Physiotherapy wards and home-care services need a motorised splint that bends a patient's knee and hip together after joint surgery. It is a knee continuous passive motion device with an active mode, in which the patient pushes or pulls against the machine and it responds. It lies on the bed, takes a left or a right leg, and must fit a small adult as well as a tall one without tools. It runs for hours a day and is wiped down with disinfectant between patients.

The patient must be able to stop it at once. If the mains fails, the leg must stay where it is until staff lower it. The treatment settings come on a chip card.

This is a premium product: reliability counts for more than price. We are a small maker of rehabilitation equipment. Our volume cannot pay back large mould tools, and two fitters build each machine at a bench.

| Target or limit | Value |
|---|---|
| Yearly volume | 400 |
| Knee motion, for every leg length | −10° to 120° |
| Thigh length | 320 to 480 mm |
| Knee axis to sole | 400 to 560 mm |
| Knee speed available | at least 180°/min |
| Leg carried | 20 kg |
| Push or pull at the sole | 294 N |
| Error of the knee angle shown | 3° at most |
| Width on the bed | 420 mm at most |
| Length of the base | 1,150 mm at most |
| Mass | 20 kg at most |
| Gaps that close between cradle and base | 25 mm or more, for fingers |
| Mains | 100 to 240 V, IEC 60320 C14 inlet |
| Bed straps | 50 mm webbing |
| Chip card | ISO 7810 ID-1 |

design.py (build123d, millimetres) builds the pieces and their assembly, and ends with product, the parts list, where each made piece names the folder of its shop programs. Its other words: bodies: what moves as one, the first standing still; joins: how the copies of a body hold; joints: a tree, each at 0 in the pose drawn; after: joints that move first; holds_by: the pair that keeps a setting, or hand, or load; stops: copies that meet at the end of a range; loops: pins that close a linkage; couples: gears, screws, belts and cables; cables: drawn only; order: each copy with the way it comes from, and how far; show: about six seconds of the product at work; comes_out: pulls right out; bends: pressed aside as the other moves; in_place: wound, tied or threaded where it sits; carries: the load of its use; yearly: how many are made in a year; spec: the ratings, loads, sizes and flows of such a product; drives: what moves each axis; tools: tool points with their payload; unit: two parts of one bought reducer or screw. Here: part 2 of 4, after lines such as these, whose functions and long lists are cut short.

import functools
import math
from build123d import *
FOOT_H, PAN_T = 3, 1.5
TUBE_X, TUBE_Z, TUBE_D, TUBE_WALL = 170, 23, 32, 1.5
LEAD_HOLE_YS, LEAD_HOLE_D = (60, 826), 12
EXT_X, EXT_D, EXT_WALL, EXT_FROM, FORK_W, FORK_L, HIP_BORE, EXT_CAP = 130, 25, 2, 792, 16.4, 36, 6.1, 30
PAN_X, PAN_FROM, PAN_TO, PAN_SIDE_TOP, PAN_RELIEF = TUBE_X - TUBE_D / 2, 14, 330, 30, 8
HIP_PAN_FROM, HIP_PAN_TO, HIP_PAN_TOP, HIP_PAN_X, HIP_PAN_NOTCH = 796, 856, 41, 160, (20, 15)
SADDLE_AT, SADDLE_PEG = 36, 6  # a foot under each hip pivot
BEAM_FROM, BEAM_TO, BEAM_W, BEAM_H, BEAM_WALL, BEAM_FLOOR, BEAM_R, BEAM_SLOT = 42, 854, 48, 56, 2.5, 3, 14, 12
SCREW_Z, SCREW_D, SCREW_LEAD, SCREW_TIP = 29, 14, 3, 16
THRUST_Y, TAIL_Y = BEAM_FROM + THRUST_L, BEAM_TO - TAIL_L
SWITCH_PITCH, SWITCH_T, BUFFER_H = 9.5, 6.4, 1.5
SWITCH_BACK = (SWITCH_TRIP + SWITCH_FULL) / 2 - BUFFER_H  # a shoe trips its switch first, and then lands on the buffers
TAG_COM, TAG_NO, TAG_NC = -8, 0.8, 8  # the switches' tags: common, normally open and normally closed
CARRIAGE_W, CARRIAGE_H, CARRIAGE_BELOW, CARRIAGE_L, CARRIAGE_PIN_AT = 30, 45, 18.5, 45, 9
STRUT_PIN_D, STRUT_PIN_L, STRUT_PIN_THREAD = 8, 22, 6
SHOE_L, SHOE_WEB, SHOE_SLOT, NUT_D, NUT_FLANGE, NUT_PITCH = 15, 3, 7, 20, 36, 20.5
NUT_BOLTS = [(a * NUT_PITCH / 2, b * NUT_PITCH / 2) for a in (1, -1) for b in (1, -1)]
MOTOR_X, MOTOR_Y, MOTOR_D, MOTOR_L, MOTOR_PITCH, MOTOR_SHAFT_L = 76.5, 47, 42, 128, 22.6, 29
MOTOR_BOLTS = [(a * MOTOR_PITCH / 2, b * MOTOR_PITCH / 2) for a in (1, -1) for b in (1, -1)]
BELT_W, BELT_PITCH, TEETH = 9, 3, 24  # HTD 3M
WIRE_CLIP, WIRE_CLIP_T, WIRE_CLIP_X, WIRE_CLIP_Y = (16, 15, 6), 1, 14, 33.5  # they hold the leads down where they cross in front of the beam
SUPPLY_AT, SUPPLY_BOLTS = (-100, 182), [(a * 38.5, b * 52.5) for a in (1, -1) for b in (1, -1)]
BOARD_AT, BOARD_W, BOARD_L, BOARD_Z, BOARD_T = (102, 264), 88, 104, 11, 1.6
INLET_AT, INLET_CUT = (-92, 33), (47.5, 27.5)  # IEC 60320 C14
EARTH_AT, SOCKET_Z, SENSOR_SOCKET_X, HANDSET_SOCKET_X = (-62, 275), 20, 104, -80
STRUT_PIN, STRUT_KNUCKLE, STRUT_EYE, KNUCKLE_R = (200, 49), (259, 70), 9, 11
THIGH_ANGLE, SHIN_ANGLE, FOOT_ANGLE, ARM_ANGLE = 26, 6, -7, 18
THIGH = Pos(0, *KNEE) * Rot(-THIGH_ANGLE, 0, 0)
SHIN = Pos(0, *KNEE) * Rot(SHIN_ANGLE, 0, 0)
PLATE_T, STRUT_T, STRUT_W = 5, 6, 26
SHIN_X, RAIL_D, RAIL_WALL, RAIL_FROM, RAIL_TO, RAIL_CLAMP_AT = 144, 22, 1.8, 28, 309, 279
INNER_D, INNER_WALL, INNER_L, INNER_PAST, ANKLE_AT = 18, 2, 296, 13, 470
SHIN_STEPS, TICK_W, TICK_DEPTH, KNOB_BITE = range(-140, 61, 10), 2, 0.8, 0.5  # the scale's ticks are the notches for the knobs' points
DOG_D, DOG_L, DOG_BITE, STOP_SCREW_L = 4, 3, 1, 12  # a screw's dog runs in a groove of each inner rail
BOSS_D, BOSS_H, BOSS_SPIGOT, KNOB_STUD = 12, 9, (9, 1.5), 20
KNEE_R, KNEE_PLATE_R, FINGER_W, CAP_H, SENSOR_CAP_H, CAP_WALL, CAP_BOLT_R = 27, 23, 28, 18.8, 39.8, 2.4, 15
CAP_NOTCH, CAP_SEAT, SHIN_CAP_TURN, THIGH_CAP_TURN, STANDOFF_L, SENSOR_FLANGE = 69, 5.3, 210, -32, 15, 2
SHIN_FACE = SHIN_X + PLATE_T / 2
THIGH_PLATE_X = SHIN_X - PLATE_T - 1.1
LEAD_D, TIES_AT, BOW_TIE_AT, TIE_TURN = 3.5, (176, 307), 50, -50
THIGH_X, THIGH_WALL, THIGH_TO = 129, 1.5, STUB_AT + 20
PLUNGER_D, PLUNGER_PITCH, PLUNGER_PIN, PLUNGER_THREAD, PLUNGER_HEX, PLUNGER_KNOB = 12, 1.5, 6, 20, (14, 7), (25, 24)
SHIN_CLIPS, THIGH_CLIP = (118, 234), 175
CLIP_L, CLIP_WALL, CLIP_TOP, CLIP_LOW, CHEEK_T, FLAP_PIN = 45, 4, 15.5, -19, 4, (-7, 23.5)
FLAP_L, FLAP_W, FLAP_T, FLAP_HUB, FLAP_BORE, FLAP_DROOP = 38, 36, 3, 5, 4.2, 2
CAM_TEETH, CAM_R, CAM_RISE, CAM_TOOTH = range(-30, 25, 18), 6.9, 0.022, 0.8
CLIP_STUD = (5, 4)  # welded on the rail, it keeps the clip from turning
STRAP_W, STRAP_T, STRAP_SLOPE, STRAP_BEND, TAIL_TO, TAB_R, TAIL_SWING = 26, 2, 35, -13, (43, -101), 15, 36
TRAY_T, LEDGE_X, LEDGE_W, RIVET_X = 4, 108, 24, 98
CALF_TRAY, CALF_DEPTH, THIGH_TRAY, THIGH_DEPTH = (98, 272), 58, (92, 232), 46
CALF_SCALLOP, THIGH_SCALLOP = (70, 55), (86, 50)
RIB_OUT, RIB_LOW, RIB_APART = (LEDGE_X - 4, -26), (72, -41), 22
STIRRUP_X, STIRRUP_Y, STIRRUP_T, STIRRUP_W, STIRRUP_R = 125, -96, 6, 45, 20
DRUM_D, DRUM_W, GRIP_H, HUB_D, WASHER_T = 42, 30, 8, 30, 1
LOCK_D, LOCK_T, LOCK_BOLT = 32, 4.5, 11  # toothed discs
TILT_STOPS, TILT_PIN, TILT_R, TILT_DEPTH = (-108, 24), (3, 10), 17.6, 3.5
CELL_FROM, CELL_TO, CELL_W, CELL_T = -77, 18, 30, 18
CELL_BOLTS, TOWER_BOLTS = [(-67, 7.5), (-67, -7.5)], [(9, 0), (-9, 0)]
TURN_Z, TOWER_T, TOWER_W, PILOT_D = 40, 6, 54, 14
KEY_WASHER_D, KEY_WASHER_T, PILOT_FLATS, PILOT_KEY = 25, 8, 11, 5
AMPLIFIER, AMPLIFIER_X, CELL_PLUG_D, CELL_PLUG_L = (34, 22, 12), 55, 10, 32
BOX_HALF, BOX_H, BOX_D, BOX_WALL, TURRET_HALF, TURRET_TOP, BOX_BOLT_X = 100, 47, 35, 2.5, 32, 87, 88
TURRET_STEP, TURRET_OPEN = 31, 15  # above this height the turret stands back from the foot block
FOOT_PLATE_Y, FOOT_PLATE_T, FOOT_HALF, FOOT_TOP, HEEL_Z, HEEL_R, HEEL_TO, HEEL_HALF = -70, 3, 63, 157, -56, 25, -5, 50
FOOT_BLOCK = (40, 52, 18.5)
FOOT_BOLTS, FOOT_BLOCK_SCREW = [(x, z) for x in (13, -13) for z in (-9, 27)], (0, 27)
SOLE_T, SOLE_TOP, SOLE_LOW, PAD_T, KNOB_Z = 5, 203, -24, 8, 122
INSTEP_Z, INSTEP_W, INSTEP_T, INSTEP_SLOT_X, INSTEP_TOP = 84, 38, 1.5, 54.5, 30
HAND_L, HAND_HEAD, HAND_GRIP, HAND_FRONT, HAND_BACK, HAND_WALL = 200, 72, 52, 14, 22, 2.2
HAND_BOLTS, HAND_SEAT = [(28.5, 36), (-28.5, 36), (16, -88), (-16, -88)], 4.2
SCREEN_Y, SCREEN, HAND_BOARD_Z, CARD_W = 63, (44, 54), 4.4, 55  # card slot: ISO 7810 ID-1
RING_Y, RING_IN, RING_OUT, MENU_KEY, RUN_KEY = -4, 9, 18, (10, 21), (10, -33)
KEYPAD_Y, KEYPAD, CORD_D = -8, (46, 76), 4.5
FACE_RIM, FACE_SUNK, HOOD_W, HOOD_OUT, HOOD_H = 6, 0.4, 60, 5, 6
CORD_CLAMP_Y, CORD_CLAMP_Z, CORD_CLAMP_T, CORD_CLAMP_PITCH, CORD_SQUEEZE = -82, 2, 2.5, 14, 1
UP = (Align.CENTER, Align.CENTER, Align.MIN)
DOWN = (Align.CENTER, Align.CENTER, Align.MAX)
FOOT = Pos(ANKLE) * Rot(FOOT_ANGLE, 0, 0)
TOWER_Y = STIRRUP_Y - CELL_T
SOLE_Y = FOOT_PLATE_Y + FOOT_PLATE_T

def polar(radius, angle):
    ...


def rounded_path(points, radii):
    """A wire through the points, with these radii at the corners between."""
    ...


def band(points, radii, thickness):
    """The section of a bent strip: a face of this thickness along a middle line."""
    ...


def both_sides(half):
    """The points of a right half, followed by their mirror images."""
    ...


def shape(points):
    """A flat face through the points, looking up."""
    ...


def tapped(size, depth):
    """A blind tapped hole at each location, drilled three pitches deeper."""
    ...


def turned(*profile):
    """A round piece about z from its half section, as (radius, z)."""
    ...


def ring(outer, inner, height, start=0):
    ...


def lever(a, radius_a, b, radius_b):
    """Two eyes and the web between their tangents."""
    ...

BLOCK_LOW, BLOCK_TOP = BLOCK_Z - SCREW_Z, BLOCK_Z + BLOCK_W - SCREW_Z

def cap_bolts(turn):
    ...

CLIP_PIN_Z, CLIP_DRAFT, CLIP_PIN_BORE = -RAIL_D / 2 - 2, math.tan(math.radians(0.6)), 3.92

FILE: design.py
def clip_outside():
    half, height = RAIL_D / 2 + CLIP_WALL, FLAP_PIN[1] + 6 - CLIP_LOW
    foot = half + (CLIP_PIN_Z - CLIP_LOW) * CLIP_DRAFT
    shoulder = foot - (CLIP_TOP - CLIP_LOW) * CLIP_DRAFT
    saddle = rounded_path(both_sides([(foot, CLIP_LOW), (shoulder, CLIP_TOP)]), [5, 5])
    with BuildPart() as clip:
        extrude(Plane.XZ * Face(Wire([*saddle.edges(), Edge.make_line(saddle @ 1, saddle @ 0)])), CLIP_L, both=True)
        with BuildPart() as cheeks:
            with BuildSketch(Plane.XZ):
                add(lever(FLAP_PIN, 5.5, (-0.6, 6), 13.4))
            extrude(amount=CLIP_L, both=True)
            inner = CLIP_L / 2 - CHEEK_T
            extrude(Plane.YZ * shape(both_sides([(inner - 0.25, -20), (inner + 0.3, 32)])), half, both=True, mode=Mode.SUBTRACT)
        with BuildPart(mode=Mode.INTERSECT):
            extrude(Plane.YZ * shape(both_sides([(CLIP_L / 2 + 0.4, CLIP_LOW), (CLIP_L / 2 + 0.4 - height * CLIP_DRAFT, CLIP_LOW + height)])), 2 * half, both=True)
    return clip.part


def clip_blank():
    half = RAIL_D / 2
    with BuildPart() as clip:
        add(clip_outside())
        extrude(Plane.XZ * shape(both_sides([(half + (half - CLIP_LOW) * CLIP_DRAFT, CLIP_LOW), (half, half)])), CLIP_L, both=True, mode=Mode.SUBTRACT)
    return clip.part


def make_strap_clip():
    """A saddle over the rail and its stud, shut by a pin below; x points outward."""
    with BuildPart() as clip:
        add(clip_blank())
        with Locations(Plane.XZ * Pos(*FLAP_PIN), Plane.YZ * Pos(0, CLIP_PIN_Z)):
            Hole(CLIP_PIN_BORE / 2, CLIP_L)
        with Locations((0, 0, CLIP_TOP)):
            Hole(CLIP_STUD[0] / 2 + 0.1, CLIP_TOP - RAIL_D / 2)
    return clip.part


def cam_point(turn, sunk=0):
    return polar(CAM_R + CAM_RISE * turn - sunk, turn - 90)


def flap_blank():
    teeth = [spot for turn in CAM_TEETH for spot in (cam_point(turn - CAM_TEETH.step / 2, CAM_TOOTH), cam_point(turn - 1), cam_point(turn + 1))][1:]
    with BuildPart() as flap:
        with BuildSketch():
            RectangleRounded(2 * FLAP_L, FLAP_W - 1, FLAP_W / 2 - 1)
            split(bisect_by=Plane.YZ)
        extrude(amount=FLAP_T)
        fillet(flap.edges().group_by(Axis.Z)[-1].filter_by(lambda edge: edge.center().X > 1), 1)
        with BuildSketch(Plane.XZ):
            Circle(FLAP_HUB)
            add(shape([(-FLAP_HUB, 0), *teeth, (FLAP_HUB + 1, 0)]))
        extrude(amount=FLAP_W / 2, both=True)
    return flap.part


def make_flap():
    """Its barrel is a toothed cam that bites the strap across its whole width."""
    with BuildPart() as flap:
        add(flap_blank())
        with Locations(Plane.XZ):
            Hole(FLAP_BORE / 2, FLAP_W)
    return flap.part


STRAP_Z = CLIP_TOP + STRAP_T / 2


def strap_line(x, rail_x, below=0.0):
    """Where a strap's sloping end, or a line this far under it, stands at x from the middle of the leg."""
    slope = math.radians(STRAP_SLOPE)
    return x, STRAP_Z - (rail_x + STRAP_BEND - x) * math.tan(slope) - below / math.cos(slope)


def rivet_seat(rail_x):
    x, z = strap_line(RIVET_X, rail_x, -STRAP_T / 2)
    return Plane((x, 0, z), x_dir=(0, 1, 0), z_dir=(-math.sin(math.radians(STRAP_SLOPE)), 0, math.cos(math.radians(STRAP_SLOPE))))


TAIL_TOP = (40, -25)
TAIL_WAY = Vector(TAIL_TO[0] - TAIL_TOP[0], 0, TAIL_TO[1] - TAIL_TOP[1])


def tail_plane():
    """The middle plane of a strap's hanging tail: x along the rail, y down the tail."""
    return Plane((TAIL_TOP[0], 0, TAIL_TOP[1]), x_dir=(0, 1, 0), z_dir=Vector(0, 1, 0).cross(TAIL_WAY))


def tab_centre(swing):
    return TAIL_WAY.length * math.tan(math.radians(swing)), TAIL_WAY.length


def strap(rail_x, swing=0):
    """From the tray's ledge over the clip to a tail that hangs outside; the origin is on the rail's axis."""
    x, z = strap_line(LEDGE_X - LEDGE_W + 6, rail_x)
    root = Vector(TAIL_TOP[0], 0, TAIL_TOP[1]) + TAIL_WAY.normalized() * 8
    tab, half = tab_centre(swing), STRAP_W / 2
    with BuildPart() as piece:
        extrude(Plane.XZ * band([(x - rail_x, z), (STRAP_BEND, STRAP_Z), (27, STRAP_Z), TAIL_TOP, (root.X, root.Z)], [6, 14, 50], STRAP_T), half, both=True)
        with BuildSketch(tail_plane()):
            add(shape([(-half, 8), (half, 8), (tab[0] + half - 2, tab[1]), (tab[0] - half + 2, tab[1])]))
            with Locations(tab):
                Circle(TAB_R)
                Circle(2.05, mode=Mode.SUBTRACT)
        extrude(amount=STRAP_T / 2, both=True)
        with Locations(Pos(-rail_x, 0, 0) * rivet_seat(rail_x).location):
            Hole(2.05, 3)
    return piece.part


def make_calf_strap():
    return strap(SHIN_X)


def make_right_thigh_strap():
    return strap(THIGH_X, TAIL_SWING)


def make_left_thigh_strap():
    return strap(THIGH_X, -TAIL_SWING)


CALF_SECTION, THIGH_SECTION = (SHIN_X, CALF_DEPTH, 60), (THIGH_X, THIGH_DEPTH, 54)


def tray_section(rail_x, depth, floor_half):
    below = (STRAP_T + TRAY_T) / 2
    half = [strap_line(LEDGE_X, rail_x, below), strap_line(LEDGE_X - LEDGE_W, rail_x, below), (floor_half, -depth - TRAY_T / 2)]
    return band(both_sides(half), [10, 45, 45, 10], TRAY_T)


def tray(section, ends, scallop, straps):
    """Its ends are the one at the knee, and the other. Its edges stand square to the sheet."""
    rail_x, length = section[0], ends[1] - ends[0]
    with BuildPart() as blank:
        extrude(Plane.XZ.offset(-ends[0]) * tray_section(*section), length, dir=(0, 1, 0))
        with BuildSketch() as plan:
            with Locations((0, ends[0])):
                with Locations((0, length)):
                    Rectangle(2 * rail_x, 2 * abs(length))
                Ellipse(*scallop, mode=Mode.SUBTRACT)
            fillet([v for v in plan.vertices() if abs(abs(v.X) - scallop[0]) < 0.01], 8)
        extrude(amount=rail_x, both=True, mode=Mode.INTERSECT)
    with BuildPart() as piece:
        thicken(blank.faces().filter_by(lambda face: face.normal_at().Z < -0.3), -TRAY_T)
        fillet([e for e in piece.edges() if abs(e.length - TRAY_T) < 0.01 and abs(e.center().X) > LEDGE_X - 1], 8)
        for turn in (0, 180):
            with Locations([Pos(0, y, 0) * Rot(0, 0, turn) * rivet_seat(rail_x).location for y in straps]):
                Hole(2.05, 6)
    return piece.part


def make_calf_tray():
    return tray(CALF_SECTION, [-end for end in CALF_TRAY], CALF_SCALLOP, [-s for s in SHIN_CLIPS])


def make_thigh_tray():
    return tray(THIGH_SECTION, THIGH_TRAY, THIGH_SCALLOP, [THIGH_CLIP])


def make_tray_rib():
    """A gusset under the calf tray's ledge, on each side of a strap."""
    below = (STRAP_T + TRAY_T) / 2
    with BuildPart() as rib:
        with BuildSketch():
            add(shape([strap_line(RIB_OUT[0], SHIN_X, below), strap_line(LEDGE_X - LEDGE_W, SHIN_X, below), RIB_LOW, RIB_OUT]))
            add(tray_section(*CALF_SECTION), mode=Mode.SUBTRACT)
        extrude(amount=TRAY_T / 2, both=True)
    return rib.part


# ---------------------------------------------------------------- foot unit

DRUM_X, DRUM_POCKET, LOCK_PIN_END = STIRRUP_X + 1, 2 * LOCK_T - 1, 2 * LOCK_T + 3


TILT_HALF, TILT_PLAY = (TILT_STOPS[1] - TILT_STOPS[0]) / 2, 0.3
TILT_AT = polar(TILT_R, 180 + SHIN_ANGLE - FOOT_ANGLE - sum(TILT_STOPS) / 2)


def make_ankle_drum():
    """The knee lies toward +x."""
    with BuildSketch() as recess:
        add(shape([(0, 0), *(polar(DRUM_D, 180 + k * TILT_HALF) for k in (-1, 0, 1))]))
        Circle(TILT_R + TILT_PLAY, mode=Mode.INTERSECT)
        offset(amount=TILT_PIN[0] / 2)
    with BuildPart() as drum:
        Cylinder(DRUM_D / 2, DRUM_W, align=UP)
        chamfer(drum.edges().filter_by(GeomType.CIRCLE), 0.5)
        Hole(LOCK_D / 2 + 0.04, DRUM_POCKET)
        extrude(recess.sketch, TILT_DEPTH, dir=(0, 0, 1), mode=Mode.SUBTRACT)
        Hole(4.1)
        with Locations((0, LOCK_BOLT), (0, -LOCK_BOLT)):
            Hole(1.99, LOCK_PIN_END)
        with BuildSketch(Plane.YZ.offset(-INNER_PAST)):
            with Locations((0, SHIN_X - DRUM_X)):
                Circle(INNER_D / 2 + 0.05)
        extrude(amount=DRUM_D, mode=Mode.SUBTRACT)
    return drum.part


GRIP_X, GRIP_TIP, GRIP_THREAD, GRIP_R = DRUM_X + DRUM_W + 0.5, 10, 8, 4
GRIP_SHANK = GRIP_X - STIRRUP_X + STIRRUP_T


def make_ankle_grip():
    """It screws into the stirrup, and holds the toothed discs in mesh."""
    with BuildPart() as grip:
        Cylinder(DRUM_D / 2, GRIP_H, align=UP)
        fillet(grip.edges().group_by(Axis.Z)[-1], GRIP_R)
        Cylinder(4, GRIP_SHANK - GRIP_TIP, align=DOWN)
        Cylinder(3, GRIP_SHANK, align=DOWN)
        chamfer(grip.edges().group_by(Axis.Z)[0], 0.6)
    return grip.part


def stirrup_blank():
    arm, back = STIRRUP_X - STIRRUP_T / 2, STIRRUP_Y + STIRRUP_T / 2
    with BuildPart() as stirrup:
        extrude(band(both_sides([(arm, 0), (arm, back)]), [STIRRUP_R + STIRRUP_T / 2] * 2, STIRRUP_T), STIRRUP_W / 2, both=True)
        with Locations((arm, 0, 0), (-arm, 0, 0)):
            Cylinder(STIRRUP_W / 2, STIRRUP_T, rotation=(0, 90, 0))
    return stirrup.part


def make_stirrup():
    with BuildPart() as stirrup:
        add(stirrup_blank())
        for spot, diameter in (((0, 0), 6), ((LOCK_BOLT, 0), 4.2), ((-LOCK_BOLT, 0), 4.2), (TILT_AT, TILT_PIN[0] - 0.02)):
            with Locations(Plane.YZ * Pos(*spot)):
                Hole(diameter / 2, STIRRUP_X + 1)
        for spots, diameter in ((CELL_BOLTS, 6.4), ([(BOX_BOLT_X, 0), (-BOX_BOLT_X, 0)], 4.5)):
            with Locations([Plane.XZ.offset(-STIRRUP_Y) * Pos(*p) for p in spots]):
                Hole(diameter / 2, STIRRUP_T + 1)
    return stirrup.part


def make_tower_plate():
    with BuildPart() as plate:
        with BuildSketch():
            with Locations((0, (TURN_Z - CELL_W / 2) / 2)):
                RectangleRounded(TOWER_W, TURN_Z + CELL_W / 2, 2)
            with Locations((0, TURN_Z)):
                Circle(HUB_D / 2 + 5)
            with Locations((0, TURN_Z)):
                Circle(PILOT_D / 2 + 0.05, mode=Mode.SUBTRACT)
        extrude(amount=TOWER_T)
        with Locations([(x, y, TOWER_T) for x, y in TOWER_BOLTS]):
            CounterSinkHole(3.2, 6.75, counter_sink_angle=90)
    return plate.part


FOOT_BLOCK_UP, HUB_TOP = 9, FOOT_PLATE_Y - TOWER_Y - WASHER_T
PILOT_ROUND = HUB_TOP + WASHER_T + TOWER_T - 0.5
PILOT_TOP, PILOT_TAP = PILOT_ROUND + PILOT_KEY, 23


def make_foot_block():
    with BuildPart() as block:
        with Locations((0, FOOT_BLOCK_UP, 0)):
            Box(*FOOT_BLOCK, align=UP)
        fillet(block.edges().filter_by(Axis.Z), 2)
        Cylinder(HUB_D / 2, HUB_TOP, align=UP)
        Cylinder(PILOT_D / 2, PILOT_TOP, align=UP)
        with BuildSketch(Plane.XY.offset(PILOT_ROUND)):
            Circle(PILOT_D)
            Rectangle(PILOT_FLATS, 2 * PILOT_D, mode=Mode.SUBTRACT)
        extrude(amount=PILOT_KEY, mode=Mode.SUBTRACT)
        with Locations((0, 0, PILOT_TOP)):
            tapped(8, PILOT_TAP)
        with Locations(FOOT_BOLTS):
            tapped(5, 11)
        with Locations((*FOOT_BLOCK_SCREW, FOOT_BLOCK[2])):
            tapped(5, 10)
    return block.part


def make_key_washer():
    """It turns with the foot block on the pilot's flats, so that a slipping foot cannot undo the lever."""
    with BuildSketch() as keyway:
        Circle(PILOT_D / 2 + 0.15)
        Rectangle(PILOT_FLATS + 0.2, 2 * PILOT_D, mode=Mode.INTERSECT)
    with BuildPart() as washer:
        Cylinder(KEY_WASHER_D / 2, KEY_WASHER_T, align=UP)
        extrude(keyway.sketch, KEY_WASHER_T, mode=Mode.SUBTRACT)
    return washer.part


def box_outline(inset):
    """The sensor cover's outline: a bar with a round-topped turret."""
    bar, turret, low, top = BOX_HALF - inset, TURRET_HALF - inset, BOX_H / 2 - inset, TURRET_TOP - inset
    with BuildSketch() as outline:
        with BuildLine():
            Polyline(both_sides([(-turret, top - 7), (-turret, low), (-bar, low), (-bar, -low)]))
            ThreePointArc((turret, top - 7), (0, top), (-turret, top - 7))
        make_face()
        fillet([v for v in outline.vertices() if abs(v.X) < turret + 1 and v.Y < low + 1], 3 + inset)
        fillet([v for v in outline.vertices() if abs(v.X) > bar - 1 or v.Y > top - 8], 8 - inset)
    return outline.sketch


def drafted(outline, height, draft, edge):
    """A solid on this outline, with draft and a rounded top edge."""
    with BuildPart() as solid:
        extrude(outline, height, taper=draft)
        fillet(solid.faces().sort_by(Axis.Z)[-1].edges(), edge)
    return solid.part


def box_outside():
    return drafted(box_outline(0), BOX_D, 1.5, 4.5)


def turret_gap():
    with BuildPart() as gap:
        extrude(Plane.YZ * shape([(TURRET_STEP, 0), (TURRET_STEP + 1, TURRET_OPEN), (2 * TURRET_TOP, TURRET_OPEN), (2 * TURRET_TOP, 0)]), BOX_HALF, both=True)
    return gap.part


def make_sensor_cover():
    with BuildPart() as cover:
        add(box_outside())
        add(drafted(box_outline(BOX_WALL), BOX_D - BOX_WALL, 1.5, 2), mode=Mode.SUBTRACT)
        add(turret_gap(), mode=Mode.SUBTRACT)
        for radius, taper, mode in ((4, -0.6, Mode.ADD), (1.75, 0.6, Mode.SUBTRACT)):
            with BuildSketch():
                with Locations((BOX_BOLT_X, 0), (-BOX_BOLT_X, 0)):
                    Circle(radius)
            extrude(amount=BOX_D - BOX_WALL + 0.3 * (mode == Mode.ADD), taper=taper, mode=mode)
        with BuildSketch(Plane.XY.offset(BOX_D - BOX_WALL)):
            with Locations((0, TURN_Z)):
                Circle(KEY_WASHER_D / 2 + 1)
        extrude(amount=BOX_WALL, taper=3, mode=Mode.SUBTRACT)
        # The amplifier's plug goes in from below
        notch = both_sides([(CELL_PLUG_D / 2 + 1, 0), (CELL_PLUG_D / 2 + 0.6, AMPLIFIER[2])])
        extrude(Plane.XZ.offset(BOX_H / 2 - 5) * Pos(AMPLIFIER_X, 0) * shape(notch), 6, dir=(0, -1, 0), mode=Mode.SUBTRACT)
    return cover.part


def sole_outline(half, low, top, waist=0):
    """A foot's outline: narrow at the heel, with an arched top and a waist for the instep strap."""
    heel = half - (FOOT_HALF - HEEL_HALF)
    with BuildSketch() as outline:
        with BuildLine():
            Polyline((half, top - 16), (half, 45), (heel, low), (-heel, low), (-half, 45), (-half, top - 16))
            ThreePointArc((-half, top - 16), (0, top), (half, top - 16))
        make_face()
        fillet(outline.vertices().group_by(Axis.Y)[-1], 14)
        if waist:
            fillet(outline.vertices().group_by(Axis.Y)[0], 8)
            with Locations((waist + 10, INSTEP_Z), (-waist - 10, INSTEP_Z)):
                RectangleRounded(20, INSTEP_W + 6, 2, mode=Mode.SUBTRACT)
    return outline.sketch


def make_foot_plate():
    back, shelf = FOOT_PLATE_Y + FOOT_PLATE_T / 2, HEEL_Z + FOOT_PLATE_T / 2
    bend_top = HEEL_Z + FOOT_PLATE_T + HEEL_R + 2
    with BuildPart() as plate:
        extrude(Plane.YZ * band([(back, bend_top), (back, shelf), (HEEL_TO, shelf)], [HEEL_R + FOOT_PLATE_T / 2], FOOT_PLATE_T), HEEL_HALF, both=True)
        fillet(plate.edges().filter_by(Axis.Z).group_by(Axis.Y)[-1], 25)
        with BuildSketch(Plane.XZ.offset(-SOLE_Y)):
            add(sole_outline(FOOT_HALF, bend_top, FOOT_TOP))
            with Locations((INSTEP_SLOT_X, INSTEP_Z), (-INSTEP_SLOT_X, INSTEP_Z)):
                SlotOverall(INSTEP_W + 12, 4, rotation=90, mode=Mode.SUBTRACT)
            with Locations((0, KNOB_Z)):
                Circle(2.75, mode=Mode.SUBTRACT)
        extrude(amount=FOOT_PLATE_T)
        with Locations([Plane((x, SOLE_Y, TURN_Z + z), z_dir=(0, 1, 0)) for x, z in FOOT_BOLTS]):
            Hole(2.75, FOOT_PLATE_T + 1)
    return plate.part


def make_sole_plate():
    with BuildPart() as sole:
        with BuildSketch():
            add(sole_outline(FOOT_HALF + 1, SOLE_LOW, SOLE_TOP, INSTEP_SLOT_X - 3))
            with Locations((0, KNOB_Z)):
                Circle(2.5, mode=Mode.SUBTRACT)
            # These holes sit over the foot plate's screw heads, which keep it from turning
            with Locations([(x, TURN_Z + z) for x, z in FOOT_BOLTS]):
                Circle(4.9, mode=Mode.SUBTRACT)
        extrude(amount=SOLE_T)
    return sole.part


def make_sole_pad():
    with BuildPart() as pad:
        extrude(sole_outline(FOOT_HALF - 1, SOLE_LOW + 2, SOLE_TOP - 2, INSTEP_SLOT_X - 4), PAD_T, dir=(0, 0, 1))
    return pad.part


def make_instep_strap():
    """It passes both slots; each end turns round the plate's edge and fastens back over the instep by hook and loop."""
    inner, outer, back, lap, arch = INSTEP_SLOT_X + 0.6, FOOT_HALF + 1.4, FOOT_PLATE_Y - 1.3, INSTEP_T + 0.1, 45
    half = [(4, INSTEP_TOP + lap), (inner + lap, INSTEP_TOP + lap), (inner + lap, SOLE_Y + 18), (outer, SOLE_Y + 4), (outer, back), (inner, back), (inner, INSTEP_TOP)]
    radii = [arch + lap, 6, 6, 2.3, 2.3, arch]
    with BuildPart() as piece:
        extrude(band(both_sides(half), radii + radii[::-1], INSTEP_T), INSTEP_W / 2, both=True)
    return piece.part


# ---------------------------------------------------------------- handset

def hand_outline(inset):
    head, grip, end = HAND_HEAD / 2 - inset, HAND_GRIP / 2 - inset, HAND_L / 2 - inset
    with BuildSketch() as outline:
        add(shape(both_sides([(head, end), (head, 26 + inset / 6), (grip + 1, -4 + inset / 6), (grip, -end)])))
        rows = outline.vertices().group_by(Axis.Y)
        for row, radius in zip(rows, (12 - inset, 60 + inset, 40 - inset, 12 - inset)):
            fillet([v for v in outline.vertices() if abs(v.Y - row[0].Y) < 0.01], radius)
    return outline.sketch


def shell_body(height, inset):
    """A shell's outside, or with its wall as inset, the room in it. The hood round the card's slot stands out at the head."""
    with BuildSketch() as hood:
        with Locations((0, HAND_L / 2 - HOOD_OUT)):
            RectangleRounded(HOOD_W - 2 * inset, 4 * HOOD_OUT - 2 * inset, 4 - inset)
    with BuildPart() as body:
        add(drafted(hand_outline(inset), height - inset, 2, (7 if height == HAND_BACK else 4.5) - inset))
        add(drafted(hood.sketch, HOOD_H - inset, 2, 3 - inset))
        if height == HAND_FRONT and not inset:
            extrude(Plane.XY.offset(height - FACE_SUNK) * hand_outline(FACE_RIM), FACE_SUNK, dir=(0, 0, 1), mode=Mode.SUBTRACT)
    return body.part


def shell_outside(height):
    with BuildPart() as shell:
        add(shell_body(height, 0))
        if height == HAND_BACK:
            with BuildSketch(Plane.XY.offset(HAND_SEAT)):
                with Locations(HAND_BOLTS):
                    Circle(2.9)
            extrude(amount=height, taper=-0.6, mode=Mode.SUBTRACT)
    return shell.part


def hollow_shell(height):
    with BuildPart() as shell:
        add(shell_body(height, 0))
        add(shell_body(height, HAND_WALL), mode=Mode.SUBTRACT)
        # Half of the cord's way in.
        with Locations((0, -HAND_L / 2, 0)):
            Cylinder(3.5, 8, rotation=(90, 0, 0), mode=Mode.SUBTRACT)
    return shell.part


def keys(grow):
    """The keys' outlines: a round one in a ring of four, two for menus, start and stop."""
    with BuildSketch() as sketch:
        with Locations((0, RING_Y)):
            Circle(RING_OUT + grow)
            Circle(RING_IN - grow, mode=Mode.SUBTRACT)
            for turn in (45, -45):
                Rectangle(3 - 2 * grow, 3 * RING_OUT, rotation=turn, mode=Mode.SUBTRACT)
        fillet(sketch.vertices(), 1.2)
        with Locations((0, RING_Y)):
            Circle(6 + grow)
        with Locations(both_sides([MENU_KEY])):
            RectangleRounded(15 + 2 * grow, 8 + 2 * grow, 2.5)
        with Locations(both_sides([RUN_KEY])):
            RectangleRounded(15 + 2 * grow, 13 + 2 * grow, 4)
    return sketch.sketch


HAND_ROOF, HAND_BOARD_TOP, KEY_SWITCH_H = HAND_FRONT - HAND_WALL, HAND_BOARD_Z + BOARD_T, 2.65  # the switches stand 2.5 high
KEYS_AT = [(0, RING_Y), *((x, RING_Y + y) for x, y in (polar((RING_IN + RING_OUT) / 2, turn) for turn in range(0, 360, 90))),
           *both_sides([MENU_KEY]), *both_sides([RUN_KEY])]


def make_handset_front():
    with BuildPart() as front:
        add(hollow_shell(HAND_FRONT))
        for radius, taper, mode in ((3, -1, Mode.ADD), (1.15, 0.6, Mode.SUBTRACT)):
            with BuildSketch(Plane.XY.offset(HAND_BOARD_TOP)):
                with Locations(HAND_BOLTS):
                    Circle(radius)
            extrude(amount=HAND_ROOF - HAND_BOARD_TOP + 0.5, taper=taper, mode=mode)
        with BuildSketch(Plane.XY.offset(HAND_ROOF)):
            add(keys(0.3))
            with Locations((0, SCREEN_Y)):
                RectangleRounded(*SCREEN, 2)
        extrude(amount=HAND_WALL, mode=Mode.SUBTRACT)
    return front.part


CORD_CLAMP_BOLTS = both_sides([(CORD_CLAMP_PITCH / 2, CORD_CLAMP_Y)])


def make_handset_back():
    """Its rim lies on z = 0 and its back at +z; its bosses reach past the rim to the board."""
    with BuildPart() as back:
        add(hollow_shell(HAND_BACK))
        with BuildSketch(Plane.XY.offset(-HAND_BOARD_Z)):
            with Locations(HAND_BOLTS):
                Circle(4.1)
        extrude(amount=HAND_BACK + HAND_BOARD_Z, taper=-0.6)
        add(shell_outside(HAND_BACK) + Box(HAND_HEAD, HAND_L, 10, align=DOWN, mode=Mode.PRIVATE), mode=Mode.INTERSECT)
        with BuildSketch(Plane.XY.offset(-HAND_BOARD_Z)):
            with Locations(HAND_BOLTS):
                Circle(1.7)
        extrude(amount=HAND_BOARD_Z + HAND_SEAT, taper=0.6, mode=Mode.SUBTRACT)
        extrude(Plane.XZ.offset(5 - HAND_L / 2) * shape(both_sides([(CARD_W / 2 + 0.1, 0), (CARD_W / 2, 1.6)])), 6 + HOOD_OUT, dir=(0, 1, 0), mode=Mode.SUBTRACT)
        # Two bosses, and a rib between them against which the clamp squeezes the cord
        floor, saddle = HAND_BACK - HAND_WALL, CORD_CLAMP_Z + CORD_D - CORD_SQUEEZE
        with BuildSketch(Plane.XY.offset(saddle)):
            with Locations((0, CORD_CLAMP_Y)):
                Rectangle(CORD_CLAMP_PITCH, 1.2)
        extrude(amount=floor + 0.3 - saddle, taper=-0.6)
        for radius, taper, mode in ((2.7, -0.6, Mode.ADD), (1.15, 0.6, Mode.SUBTRACT)):
            with BuildSketch(Plane.XY.offset(CORD_CLAMP_Z)):
                with Locations(CORD_CLAMP_BOLTS):
                    Circle(radius)
            extrude(amount=floor + 0.3 - CORD_CLAMP_Z, taper=taper, mode=mode)
    return back.part


def keypad_outside():
    with BuildPart() as mat:
        with BuildSketch():
            with Locations((0, KEYPAD_Y)):
                RectangleRounded(*KEYPAD, 6)
        extrude(amount=HAND_ROOF - HAND_BOARD_TOP, taper=1)
        with BuildSketch(Plane.XY.offset(HAND_ROOF - HAND_BOARD_TOP)):
            add(keys(0))
        extrude(amount=HAND_WALL + 1.5)
    return mat.part


def make_keypad():
    """A silicone mat; its rim is clamped between board and shell."""
    with BuildPart() as mat:
        add(keypad_outside())
        with BuildSketch():
            with Locations((0, KEYPAD_Y)):
                RectangleRounded(KEYPAD[0] - 4, KEYPAD[1] - 4, 4)
        extrude(amount=HAND_ROOF - HAND_BOARD_TOP - 1.2, taper=1, mode=Mode.SUBTRACT)
        # A stem under each key stands on its switch
        with BuildSketch(Plane.XY.offset(KEY_SWITCH_H)):
            with Locations(KEYS_AT):
                Circle(2)
        extrude(amount=HAND_ROOF - HAND_BOARD_TOP - KEY_SWITCH_H, taper=-1)
    return mat.part


HAND_BOARD = both_sides([(32.5, 92), (32.5, 30), (23, 0), (22, -92)])


def make_handset_board():
    with BuildPart() as board:
        with BuildSketch():
            add(shape(HAND_BOARD))
            with Locations(HAND_BOLTS):
                Circle(1.6, mode=Mode.SUBTRACT)
        extrude(amount=BOARD_T)
    return board.part


# ---------------------------------------------------------------- bought parts

HEADS = {"ISO7380": {3: (5.7, 1.65), 4: (7.6, 2.2), 5: (9.5, 2.75), 6: (10.5, 3.3), 8: (14, 4.4)}, "ISO4762": {2: (3.8, 2)},
         "TAPPING": {2.9: (5.5, 2.4), 3.5: (6.6, 2.9), 4.2: (8, 3.5)}}
KEYS = {2: 1.5, 3: 2, 4: 2.5, 5: 3, 6: 4, 8: 5}
NUTS = {4: (7, 4.6), 8: (13, 6.8), 10: (16, 5), 12: (14, 2.5)}
BUSH_GRIP = 0.02  # bushes are sold this much over their hole, on the radius
PLUG_GRIP = 0.04  # ribs stand 0.5 over their hole, and are drawn squeezed


def socketed(head, size, top):
    """A screw with a hexagon socket sunk from z = top."""
    with BuildPart() as screw:
        add(head)
        with BuildSketch(Plane.XY.offset(top)):
            RegularPolygon(KEYS[size] / 2, 6, major_radius=False)
        extrude(amount=-0.35 * size, mode=Mode.SUBTRACT)
    return screw.part


@functools.cache
def make_screw(size, length, kind="ISO7380"):
    across, high = HEADS[kind][size]
    r, tip = size / 2, 0.8 * size if kind == "TAPPING" else 0.12 * size
    crown = {"ISO7380": [(across / 2, 0.15 * high), (0.455 * across, 0.4 * high), (0.21 * across, high)],
             "ISO4762": [(across / 2, high)], "TAPPING": [(across / 2, 0.55 * high), (0.33 * across, high)]}[kind]
    screw = turned((0, -length), (max(r - tip, 0.3), -length), (r, tip - length), (r, 0), (across / 2, 0), *crown, (0, high))
    if kind != "TAPPING":
        return socketed(screw, size, high)
    with BuildPart() as recessed:
        add(screw)
        with Locations([Pos(0, 0, high) * Rot(0, 0, turn) for turn in (0, 90)]):
            Box(size, 0.8, high, mode=Mode.SUBTRACT)
    return recessed.part


def make_countersunk_screw():
    return socketed(turned((0, -16), (2.4, -16), (3, -15.4), (3, -3.72), (6.72, 0), (0, 0)), 6, 0)


def make_set_screw():
    return socketed(turned((0, -5), (1.5, -5), (2, -4.5), (2, 0), (0, 0)), 3, 0)


def make_dog_screw():
    """Its point lies on z = 0."""
    return socketed(turned((0, 0), (DOG_D / 2, 0), (DOG_D / 2, DOG_L), (3, DOG_L + 0.6), (3, STOP_SCREW_L), (0, STOP_SCREW_L)), 4, STOP_SCREW_L)


LUG_SHOULDER, LUG_THREAD, LUG_SPACER = 16, 13, 6


def make_lug_screw():
    """Its shoulder seats on z = 0."""
    head = LUG_SHOULDER + 7
    return socketed(turned((0, -LUG_THREAD), (3.25, -LUG_THREAD), (4, 0.75 - LUG_THREAD), (4, -2.8), (3.1, -2.8), (3.1, 0), (4.99, 0), (4.99, LUG_SHOULDER),
                           (8, LUG_SHOULDER), (8, head - 0.6), (7.4, head), (0, head)), 8, head)

def make_strut_pin():
    """Its shoulder seats on z = 0; the thread goes first, and draws the strut's bush into line."""
    r, thread_r, tip = STRUT_PIN_D / 2 - 0.01, STRUT_PIN_THREAD / 2, STRUT_PIN_L - CARRIAGE_W
    return socketed(turned((0, tip), (thread_r - 0.6, tip), (thread_r, tip + 0.6), (thread_r, 0), (r - 0.4, 0), (r, 0.4), (r, STRUT_PIN_L), (0, STRUT_PIN_L)), 6, STRUT_PIN_L)


def make_plunger_body():
    """Its hexagon seats on z = 0."""
    with BuildPart() as body:
        Cylinder(PLUNGER_D / 2, PLUNGER_THREAD, align=DOWN)
        chamfer(body.edges().group_by(Axis.Z)[0], 0.6 * PLUNGER_PITCH)
        with BuildSketch():
            RegularPolygon(PLUNGER_HEX[0] / 2, 6, major_radius=False)
        extrude(amount=PLUNGER_HEX[1])
        Hole(PLUNGER_PIN / 2 + 0.03)
    return body.part


def make_plunger_knob():
    """With its pin, which stands out of the body by its own diameter."""
    pin, tip, low = PLUNGER_PIN / 2, -PLUNGER_THREAD - PLUNGER_PIN, PLUNGER_HEX[1] + 0.3
    r, height = PLUNGER_KNOB[0] / 2, PLUNGER_KNOB[1]
    with BuildPart() as knob:
        add(turned((0, tip), (pin - 0.5, tip), (pin, tip + 0.5), (pin, low), (0.62 * r, low),
                   (0.62 * r, low + 0.4 * height), (r, low + 0.6 * height), (r, low + height), (0, low + height)))
        fillet(knob.edges().group_by(Axis.Z)[-1], r / 2)
    return knob.part


def make_nut(size):
    with BuildPart() as nut:
        with BuildSketch():
            RegularPolygon(NUTS[size][0] / 2, 6, major_radius=False)
            Circle(size / 2, mode=Mode.SUBTRACT)
        extrude(amount=NUTS[size][1])
    return nut.part


def make_flange_nut():
    with BuildPart() as nut:
        add(make_nut(4))
        add(ring(10, 4, 0.8))
    return nut.part


def make_dowel(diameter, length):
    r, ease = diameter / 2, diameter / 10
    return turned((0, 0), (r - ease, 0), (r, ease), (r, length - ease), (r - ease, length), (0, length))


def make_spring_pin(diameter, length):
    """ISO 8752, as it sits sprung into its holes."""
    with BuildPart() as pin:
        add(make_dowel(diameter, length))
        Hole(0.3 * diameter, length + 1)
        Box(diameter, 0.1 * diameter, length, align=(Align.MIN, Align.CENTER, Align.MIN), mode=Mode.SUBTRACT)
    return pin.part


def make_e_clip(groove, outside, thickness):
    with BuildPart() as clip:
        with BuildSketch():
            Circle(outside / 2)
            Circle(groove / 2, mode=Mode.SUBTRACT)
            Rectangle(outside, 0.82 * groove, align=(Align.MIN, Align.CENTER), mode=Mode.SUBTRACT)
        extrude(amount=thickness)
    return clip.part


HIP_PIN = [(5, -2), (5, 0), (2.98, 0), (2.98, EXT_D + 2.2), (2.6, EXT_D + 2.6)]
HIP_GROOVE = (5, EXT_D + 0.1, 0.8)


def make_hip_pin():
    with BuildPart() as pin:
        add(turned((0, HIP_PIN[0][1]), *HIP_PIN, (0, HIP_PIN[-1][1])))
        add(ring(8, HIP_GROOVE[0], HIP_GROOVE[2], HIP_GROOVE[1]), mode=Mode.SUBTRACT)
    return pin.part


def make_flanged_bush(bore, flange, length):
    """Its flange lies under z = 0."""
    r, outside = bore / 2 + 0.02, bore / 2 + 1 + BUSH_GRIP
    return turned((r, -0.95), (flange / 2, -0.95), (flange / 2, 0), (outside, 0), (outside, length - 1), (r, length - 1))


def make_lock_disc():
    """Its back lies on z = 0. Its 60 teeth, 0.8 high, are drawn as the plane in which they mesh"""
    with BuildPart() as disc:
        add(ring(LOCK_D, 8.2, LOCK_T))
        with PolarLocations(LOCK_BOLT, 4):
            Hole(2)
    return disc.part


def make_grommet(radius, wall):
    """Bent as it lies in a round wall about the z axis; the hole points to +x."""
    with BuildPart() as grommet:
        add(ring(2 * radius + 4, 2 * (radius - wall) - 4, 20, -10))
        with BuildSketch(Plane.YZ):
            Circle(7.25)
            Circle(4, mode=Mode.SUBTRACT)
        extrude(amount=2 * radius, mode=Mode.INTERSECT)
        with BuildPart(mode=Mode.SUBTRACT):
            add(ring(2 * radius, 2 * (radius - wall), 20, -10))
            Cylinder(LEAD_HOLE_D / 2, 4 * radius, rotation=(0, 90, 0), mode=Mode.SUBTRACT)
    return grommet.part


def make_rubber_foot(diameter, height=FOOT_H):
    return turned((0, -height), (0.42 * diameter, -height), (diameter / 2, 0), (0, 0))


def make_saddle_foot():
    """It stands on z = 0, under a tube that runs along y."""
    with BuildPart() as foot:
        with BuildSketch():
            RectangleRounded(14, 22, 4)
        extrude(amount=TUBE_Z - EXT_D / 2 + 2.2)
        with Locations((0, 0, TUBE_Z)):
            Cylinder(EXT_D / 2, 30, rotation=(90, 0, 0), mode=Mode.SUBTRACT)
        r, barb = SADDLE_PEG / 2, TUBE_Z - EXT_D / 2 + EXT_WALL + 0.65
        add(turned((0, 0), (r, 0), (r, barb), (r + 0.4, barb), (r - 0.8, barb + 4), (0, barb + 4)))
    return foot.part


def ribs(outside, depth, count):
    """The half section of a ribbed shank, from its end up to z = 0."""
    return [(outside - 1.2 * k, depth * (n / count - 1) + z) for n in range(count) for k, z in ((1, 0), (0, 0.4), (0, 1.3), (1, 1.3))] + [(outside - 1.2, 0)]


def make_round_plug(outside, wall, head, across=None):
    r, inner = (across or outside) / 2, outside / 2 - wall + PLUG_GRIP
    return turned((0, -1), (inner - 2.4, -1), (inner - 2.4, -10), *ribs(inner, 10, 4), (r, 0), (r, head / 2), (r - head / 3, 0.9 * head), (r - head, head), (0, head))


def make_square_plug():
    bore = RAIL_D - 2 * THIGH_WALL
    with BuildPart() as plug:
        for start, width, length in ((0, RAIL_D, 2.5), (-8, bore - 2.4, 8), *((z, bore + 2 * PLUG_GRIP, 0.9) for z in (-8, -5.5, -3))):
            with BuildSketch(Plane.XY.offset(start)):
                RectangleRounded(width, width, 2.5 if start == 0 else 0.6)
            extrude(amount=length)
    return plug.part


def make_tube_insert():
    inner = TUBE_D / 2 - TUBE_WALL + PLUG_GRIP
    return turned((3, 2), (3, -14), (inner - 3.5, -14), (inner - 3.5, -25), *ribs(inner, 25, 6), (TUBE_D / 2, 0), (TUBE_D / 2, 2))


def make_cup_washer():
    return turned((3.2, 0), (10, 0), (10, 3), (9, 5), (7, 6), (5.4, 6), (5.4, 2), (3.2, 2))


def make_rivet():
    grip = STRAP_T + TRAY_T
    head = [(3.5, 0), (2.9, 1.2), (1.6, 2.1), (0, 2.4)]
    return turned((2, 0), *head, *((r, -grip - z) for r, z in reversed(head)), (2, -grip))


def make_eyelet():
    half = STRAP_T / 2
    rim = [(2, half), (3.75, half), (3.5, half + 0.6), (1.7, half + 0.6)]
    return turned(*rim, *((r, -z) for r, z in reversed(rim)))


def make_shin_knob():
    """A fluted head on a hexagon, whose end lies on z = 0."""
    head, neck = 24, 5
    with BuildPart() as knob:
        with Locations((0, 0, neck)):
            Cylinder(head / 2, 9, align=UP)
        fillet(knob.edges().filter_by(GeomType.CIRCLE), 2)
        with PolarLocations(0.56 * head, 12):
            Cylinder(0.09 * head, 4 * head, mode=Mode.SUBTRACT)
        with BuildSketch():
            RegularPolygon(5, 6, major_radius=False)
        extrude(amount=neck)
        Cylinder(3, KNOB_STUD, align=DOWN)
        chamfer(knob.edges().group_by(Axis.Z)[0], 3 - TICK_W / 2 + KNOB_BITE)
    return knob.part


def make_sole_knob():
    """A smooth head with a sunk face, on a waisted collar that seats on z = 0."""
    stud = FOOT_PLATE_T + SOLE_T
    with BuildPart() as knob:
        add(turned((0, -stud), (2.5, -stud), (2.5, 0), (12, 0), (12, 6), (8, 10), (8, 16), (15, 20), (15, 33), (9, 33), (8.5, 32), (0, 32)))
        fillet([e for e in knob.edges().filter_by(GeomType.CIRCLE) if e.radius > 14], 3)
    return knob.part


def make_lever_hub():
    return turned((0, -25), (4, -25), (4, 0), (10, 0), (10, 6), (8.5, 9), (6, 10), (6, 17), (4.5, 19), (0, 19))


def make_lever_handle():
    with BuildPart() as handle:
        with BuildSketch(Plane.XY.offset(10)):
            add(lever((0, 0), 9, (0, -56), 7))
            Circle(6, mode=Mode.SUBTRACT)
        extrude(amount=6)
        fillet(handle.faces().sort_by(Axis.Z)[-1].outer_wire().edges(), 1.5)
    return handle.part


PULLEY_HUB, PULLEY_FLANGE, PULLEY_FACE, SHAFT_D, SHAFT_FLAT = 7.5, 1.2, 10.3, 8, 3
LOCK_NUT_Y = BEAM_FROM - NUTS[10][1]
PULLEY_Y = LOCK_NUT_Y - 0.5  # the screw's shoulder, on which the pulley's hub seats
BELT_Y = PULLEY_Y - PULLEY_HUB - PULLEY_FLANGE - PULLEY_FACE / 2
NUT_FLANGE_T, NUT_L = 6, 35
PULLEY_R = TEETH * BELT_PITCH / (2 * math.pi) - 0.38


def make_pulley():
    with BuildPart() as pulley:
        Cylinder(8, PULLEY_HUB, align=UP)
        with Locations((0, 0, PULLEY_HUB), (0, 0, PULLEY_HUB + PULLEY_FLANGE + PULLEY_FACE)):
            Cylinder(PULLEY_R + 1.9, PULLEY_FLANGE, align=UP)
        with BuildSketch(Plane.XY.offset(PULLEY_HUB + PULLEY_FLANGE)):
            Circle(PULLEY_R)
            with PolarLocations(PULLEY_R - 0.3, TEETH):
                Circle(0.98, mode=Mode.SUBTRACT)
        extrude(amount=PULLEY_FACE)
        Hole(SHAFT_D / 2 + 0.01)
        with Locations(Plane.XZ * Pos(0, PULLEY_HUB / 2, -8)):
            Hole(2, 6)
    return pulley.part


def make_belt():
    with BuildPart() as belt:
        with BuildSketch():
            with Locations((MOTOR_X / 2, 0)):
                SlotCenterToCenter(MOTOR_X, 2 * PULLEY_R + 2.4)
                SlotCenterToCenter(MOTOR_X, 2 * PULLEY_R, mode=Mode.SUBTRACT)
                with GridLocations(BELT_PITCH, 2 * PULLEY_R, 19, 2):
                    Circle(0.95)
        extrude(amount=BELT_W / 2, both=True)
    return belt.part


def flatted(shaft, end):
    """A shaft along z with a flat on +y for the pulley's set screw."""
    with BuildPart() as piece:
        add(shaft)
        with Locations((0, SHAFT_FLAT, end)):
            Box(SHAFT_D, SHAFT_D, PULLEY_HUB, align=(Align.CENTER, Align.MIN, Align.MAX), mode=Mode.SUBTRACT)
    return piece.part


def make_lead_screw():
    """Rolled Tr14 x 3 with machined ends; z is the product's y. A 4 mm key in its tip turns it if the power fails."""
    r, end = SCREW_D / 2 - 0.05, TAIL_Y + 8
    with BuildPart() as screw:
        add(flatted(turned((0, SCREW_TIP), (4, SCREW_TIP), (4, PULLEY_Y), (5, PULLEY_Y), (5, THRUST_Y), (r, THRUST_Y), (r, TAIL_Y),
                           (4, TAIL_Y), (4, end), (0, end)), PULLEY_Y))
        with BuildSketch(Plane.XY.offset(SCREW_TIP)):
            RegularPolygon(2, 6, major_radius=False)
        extrude(amount=5, mode=Mode.SUBTRACT)
    return screw.part


def make_lead_nut():
    with BuildPart() as nut:
        Cylinder(NUT_FLANGE / 2, NUT_FLANGE_T, align=UP)
        Cylinder(NUT_D / 2, NUT_L - NUT_FLANGE_T, align=DOWN)
        Hole(SCREW_D / 2)
        with Locations(NUT_BOLTS):
            Hole(2.2)
    return nut.part


def make_motor():
    """Gearbox, motor and encoder; its face lies on z = 0 and its shaft points to -z."""
    r = MOTOR_D / 2
    with BuildPart() as motor:
        add(turned((4.1, -2), (11, -2), (11, 0), (r, 0), (r, 38), (r - 0.5, 38), (r - 0.5, MOTOR_L - 18), (r - 3, MOTOR_L - 17), (r - 3, MOTOR_L),
                   (0, MOTOR_L), (0, 10), (4.1, 10)))
        with Locations(MOTOR_BOLTS):
            Hole(2, 8)
    return motor.part


def make_motor_shaft():
    return flatted(turned((0, -MOTOR_SHAFT_L), (SHAFT_D / 2, -MOTOR_SHAFT_L), (SHAFT_D / 2, 10), (0, 10)), PULLEY_Y - MOTOR_Y)


SWITCH_ROOT, SWITCH_LIFT = (-8.6, 7.6, SWITCH_T / 2), 12.5


def make_switch_lever():
    """A leaf whose root is set in the case."""
    root = Vector(SWITCH_ROOT[:2])
    with BuildPart() as leaf:
        extrude(Pos(0, 0, SWITCH_T / 2) * band([root - (0, 4), root, root + Vector(*polar(16, SWITCH_LIFT))], [0.4], 0.3), 1.8, both=True)
    return leaf.part


def make_end_switch():
    """It lies on z = 0, with its lever at +y."""
    lever_room = make_switch_lever()
    with BuildPart() as switch:
        with BuildSketch():
            with Locations((0, 2.2)):
                Rectangle(19.8, 10.2)
            with Locations((SWITCH_PITCH / 2, 0), (-SWITCH_PITCH / 2, 0)):
                Circle(1.18, mode=Mode.SUBTRACT)
        extrude(amount=SWITCH_T)
        add(lever_room, mode=Mode.SUBTRACT)
        with Locations([(x, -6, SWITCH_T / 2) for x in (TAG_COM, TAG_NO, TAG_NC)]):
            Box(0.5, 6.6, 3.2)
    return switch.part


SUPPLY, SUPPLY_STEP, SUPPLY_POLES = (97, 129, 30), 17, [-30 + 9.5 * k for k in range(7)]


def make_power_supply():
    """Its terminals lie at +y: live, neutral, earth, two minus and two plus."""
    width, length, height = SUPPLY
    with BuildPart() as supply:
        Box(width, length, 1.5, align=UP)
        with Locations((0, -SUPPLY_STEP / 2)):
            Box(width, length - SUPPLY_STEP, height, align=UP)
        with Locations((-1.5, (length - SUPPLY_STEP) / 2 - 1)):
            Box(68, SUPPLY_STEP - 2, 17, align=UP)
        with Locations([(x, (length - SUPPLY_STEP) / 2, 17) for x in SUPPLY_POLES]):
            Cylinder(3.3, 2.5, align=UP)
        with Locations((0, -SUPPLY_STEP / 2, height)):
            with GridLocations(16, 16, 5, 6):
                Hole(3, 1)
        with Locations([(x, y) for x, y in SUPPLY_BOLTS]):
            Cylinder(4, 5, align=UP)
            Hole(1.5, 3.2)
    return supply.part


def make_terminal_cover():
    """It clips over the supply's terminal block."""
    with BuildPart() as cover:
        with Locations((-1.5, (SUPPLY[1] - SUPPLY_STEP) / 2, 12)):
            Box(70, SUPPLY_STEP, 12, align=UP)
            Box(68, SUPPLY_STEP, 11, align=UP, mode=Mode.SUBTRACT)
    return cover.part


def make_mains_inlet():
    """IEC 60320 C14 with fuse drawer and rocker; its flange seats on z = 0."""
    width, height = INLET_CUT
    with BuildPart() as inlet:
        for grow, depth in ((4, 3), (-0.2, -24)):
            with BuildSketch():
                RectangleRounded(width + grow, height + grow, 2)
            extrude(amount=depth)
        for s in (1, -1):
            extrude(Plane.YZ * shape([(s * (height / 2 - 0.5), -PAN_T), (s * (height / 2 + 0.6), -PAN_T), (s * (height / 2 - 0.5), -9)]), 4, both=True)
        with BuildSketch(Plane.XY.offset(3)):
            add(shape([(-22, -12.3), (-10, -12.3), (-5, -7.3), (-5, 7.3), (-10, 12.3), (-22, 12.3)]))
        extrude(amount=-16.5, mode=Mode.SUBTRACT)
        with Locations((-15.5, 7, -13.5), (-15.5, -7, -13.5), (-11.5, 0, -13.5)):
            Box(4, 2, 15, align=UP)
        with Locations((14, 0, 3)):
            Box(12.6, 17.6, 4)
        with Locations((0, 0, 3)):
            Box(8, 24, 1.6)
        with Locations([(x, y, -24) for x, y in ((-11.5, 0), (14, 7), (14, -7))]):
            Box(4.8, 0.8, 8, align=DOWN)
    return inlet.part


def make_ring_terminal():
    with BuildPart() as terminal:
        with BuildSketch():
            add(lever((0, 0), 4, (9, 0), 2))
            Circle(2.15, mode=Mode.SUBTRACT)
        extrude(amount=0.75)
        with Locations((12, 0, 2.15)):
            Cylinder(2.15, 10, rotation=(0, 90, 0))
    return terminal.part


def make_panel_socket():
    """The panel's outside lies on z = 0."""
    return turned((0, -10), (6, -10), (6, -3.5), (8, -3.5), (8, -PAN_T), (6, -PAN_T), (6, 9), (4.8, 9), (4.8, 1), (0, 1))


PLUG_Z, PLUG_ELBOW = 20, 22


def make_angled_plug():
    """Its cable leaves along +y."""
    with BuildPart() as plug:
        add(turned((0, 2), (4.7, 2), (4.7, 9), (6, 9), (6, 3.5), (7.5, 3.5), (7.5, 13), (6, 13), (6, PLUG_Z + 5), (5, PLUG_Z + 6), (0, PLUG_Z + 6)))
        with Locations((0, 0, PLUG_Z)):
            Cone(5.5, 4, PLUG_ELBOW, rotation=(-90, 0, 0), align=UP)
    return plug.part


def make_hex_standoff():
    with BuildPart() as standoff:
        with BuildSketch():
            RegularPolygon(2.75, 6, major_radius=False)
        extrude(amount=STANDOFF_L)
        Cylinder(1.5, PLATE_T, align=DOWN)
        with Locations((0, 0, STANDOFF_L)):
            Hole(1.5, 9)
    return standoff.part


SENSOR_D, SENSOR_H, SENSOR_NOSE = 20, 8, 3


def make_knee_sensor():
    """Its flange seats on z = 0, and its nose faces the magnet across 1.5 of air."""
    with BuildPart() as sensor:
        with BuildSketch():
            SlotCenterToCenter(2 * CAP_BOLT_R, 10, rotation=90)
            with Locations(cap_bolts(0)):
                Circle(1.6, mode=Mode.SUBTRACT)
        extrude(amount=SENSOR_FLANGE)
        with Locations((0, 0, -SENSOR_NOSE)):
            Cylinder(SENSOR_D / 2, SENSOR_NOSE + SENSOR_H, align=UP)
    return sensor.part


def make_load_cell():
    """In the foot unit's frame: a beam with a pad at each end, on opposite faces."""
    middle = (CELL_FROM + CELL_TO) / 2
    with BuildPart() as cell:
        with BuildSketch():
            add(shape([(CELL_FROM, STIRRUP_Y), (CELL_FROM + 20, STIRRUP_Y), (CELL_FROM + 20, STIRRUP_Y - 1), (CELL_TO, STIRRUP_Y - 1), (CELL_TO, TOWER_Y),
                       (-CELL_TO, TOWER_Y), (-CELL_TO, TOWER_Y + 1), (CELL_FROM, TOWER_Y + 1)]))
            with Locations((middle - 8, STIRRUP_Y - CELL_T / 2)):
                SlotOverall(30, 9, mode=Mode.SUBTRACT)
        extrude(amount=CELL_W / 2, both=True)
        for y, spots in ((STIRRUP_Y, CELL_BOLTS), (TOWER_Y, TOWER_BOLTS)):
            with Locations([Plane.XZ.offset(-y) * Pos(*p) for p in spots]):
                Hole(3, 13)
    return cell.part


def make_slab(width, length, height):
    with BuildPart() as slab:
        with BuildSketch():
            RectangleRounded(width, length, 1.5)
        extrude(amount=height)
    return slab.part


def make_cell_amplifier():
    """Its M8 socket points to -y."""
    with BuildPart() as amplifier:
        add(make_slab(*AMPLIFIER))
        with Locations(Plane.XZ.offset(AMPLIFIER[1] / 2) * Pos(0, AMPLIFIER[2] / 2)):
            Cylinder(4, 8, align=UP)
    return amplifier.part


def make_cell_plug():
    """It screws down to z = 0; its cable leaves along +z."""
    r = CELL_PLUG_D / 2
    return turned((4, 1), (r, 1), (r, 12), (r - 0.5, 12), (r - 0.5, 22), (2.5, CELL_PLUG_L), (0, CELL_PLUG_L), (0, 8), (4, 8))


def make_display():
    with BuildPart() as display:
        add(make_slab(SCREEN[0] + 6, SCREEN[1] + 4, HAND_ROOF - HAND_BOARD_TOP))
        with BuildSketch():
            RectangleRounded(SCREEN[0] - 0.4, SCREEN[1] - 0.4, 2)
        extrude(amount=HAND_FRONT - HAND_BOARD_TOP - 0.4)
    return display.part


def make_card_reader():
    with BuildPart() as reader:
        add(make_slab(CARD_W + 3, 40, HAND_BOARD_Z + 2.4))
        with Locations((0, 4, HAND_BOARD_Z + 0.8)):
            Box(CARD_W, 40, 1.2, mode=Mode.SUBTRACT)
    return reader.part


def make_cord_sleeve():
    """The handset's wall lies in its groove, from z = 0 down."""
    return turned((2.3, -4.8), (4, -4.8), (4, -HAND_WALL - 0.3), (3.45, -HAND_WALL - 0.3), (3.45, 0.1), (5.5, 0.1), (5, 5), (3.2, 18), (2.3, 18))


def make_cord_clamp():
    with BuildPart() as clamp:
        with BuildSketch():
            SlotCenterToCenter(CORD_CLAMP_PITCH, 6)
            with GridLocations(CORD_CLAMP_PITCH, 0, 2, 1):
                Circle(1.6, mode=Mode.SUBTRACT)
        extrude(amount=CORD_CLAMP_T)
    return clamp.part


def make_cord_clip():
    """It hangs the handset on the bed linen; the cord runs along z."""
    with BuildPart() as clip:
        add(ring(9, CORD_D, 8, -4))
        extrude(Plane.XZ * shape([(3.5, -2), (26, -6), (26, -3.5), (12, 0), (26, 1), (26, 4), (3.5, 3)]), 4, both=True)
    return clip.part


def lead_on(tube):
    """How far from a tube's axis a lead lies that is tied to it."""
    return (tube + LEAD_D) / 2 + 0.05


def make_cable_tie(tube):
    """Round a tube and the lead that lies on its +x side."""
    with BuildPart() as tie:
        with BuildSketch():
            add(lever((0, 0), tube / 2 + 1, (lead_on(tube), 0), LEAD_D / 2 + 1))
            add(lever((0, 0), tube / 2, (lead_on(tube), 0), LEAD_D / 2), mode=Mode.SUBTRACT)
        extrude(amount=1.8, both=True)
    return tie.part


def make_wire_clip():
    """It is stuck down on z = 0; the leads run along x, and go in from +y under its tongue."""
    length, width, height = WIRE_CLIP
    y, low, top = (width - WIRE_CLIP_T) / 2, WIRE_CLIP_T / 2, height - WIRE_CLIP_T / 2
    with BuildPart() as clip:
        extrude(Plane.YZ * band([(width / 2, low), (-y, low), (-y, top), (y - 3, top), (y, top - 2.5)], [1, 1, 2], WIRE_CLIP_T), length / 2, both=True)
    return clip.part


def make_lead_tie():
    """Drawn tight round both leads behind the knee's grommet, it takes a pull on them."""
    with BuildPart() as tie:
        with BuildSketch():
            SlotCenterToCenter(LEAD_D, LEAD_D + 2)
            SlotCenterToCenter(LEAD_D, LEAD_D, mode=Mode.SUBTRACT)
        extrude(amount=1.25, both=True)
    return tie.part


# ---------------------------------------------------------------- places

SIDES = (1, -1)  # right, left
X, Y, Z = Vector(1, 0, 0), Vector(0, 1, 0), Vector(0, 0, 1)
CARRIAGE_Y = STRUT_PIN[0] - CARRIAGE_PIN_AT
STROKE = [THRUST_Y + BUFFER_H + SHOE_L - CARRIAGE_Y, TAIL_Y - BUFFER_H - SHOE_L - CARRIAGE_L - CARRIAGE_Y]  # from buffer to buffer


def at(origin, up, along=None):
    """The place with this origin, z direction and x direction."""
    return Plane(origin, x_dir=along, z_dir=up).location


def on_screw(y, way=1):
    """On the lead screw's axis, with z along it and y upward."""
    return at((0, y, SCREW_Z), way * Y, -way * X)


def outward(side, x, y=0, z=0, turn=0):
    """On a cross axis of a link, with z away from the leg."""
    return at((side * x, y, z), side * X, (0, *polar(1, turn)))


def inward(side, x, y=0, z=0, turn=0):
    return at((side * x, y, z), -side * X, (0, *polar(1, turn)))


def flat(x, y=0, z=0, along=Y):
    """A plate that stands in the plane of motion."""
    return at((x, y, z), X, along)


def beneath(x, y):
    return at((x, y, FOOT_H), -Z)


def behind(y, x=0, z=0):
    """In the foot unit, with z away from the sole."""
    return FOOT * at((x, y, z), -Y, X)


MOTOR = Pos(MOTOR_X, 0, 0) * on_screw(MOTOR_Y)
BLOCKS = [on_screw(THRUST_Y), on_screw(TAIL_Y, -1)]
SWITCHES = [block * at((0, BLOCK_TOP, -SWITCH_BACK), Y, -X) for block in BLOCKS]
SHOES = [on_screw(CARRIAGE_Y, -1), on_screw(CARRIAGE_Y + CARRIAGE_L)]
BEARINGS = [on_screw(BEAM_FROM), on_screw(THRUST_Y - 8)]
PULLEYS = [Pos(x, 0, 0) * on_screw(PULLEY_Y, -1) for x in (0, MOTOR_X)]
SOCKETS = [at((SENSOR_SOCKET_X, HIP_PAN_FROM, SOCKET_Z), -Y, X), at((HANDSET_SOCKET_X, HIP_PAN_TO, SOCKET_Z), Y, X) * Rot(0, 0, 110)]
INLET = at((INLET_AT[0], PAN_TO, INLET_AT[1]), Y, X)
OUTER_CAPS = [SHIN * outward(s, SHIN_FACE - CAP_SEAT, turn=SHIN_CAP_TURN) for s in SIDES]
INNER_CAPS = [THIGH * inward(s, THIGH_PLATE_X - PLATE_T / 2 + CAP_SEAT, turn=THIGH_CAP_TURN) for s in SIDES]
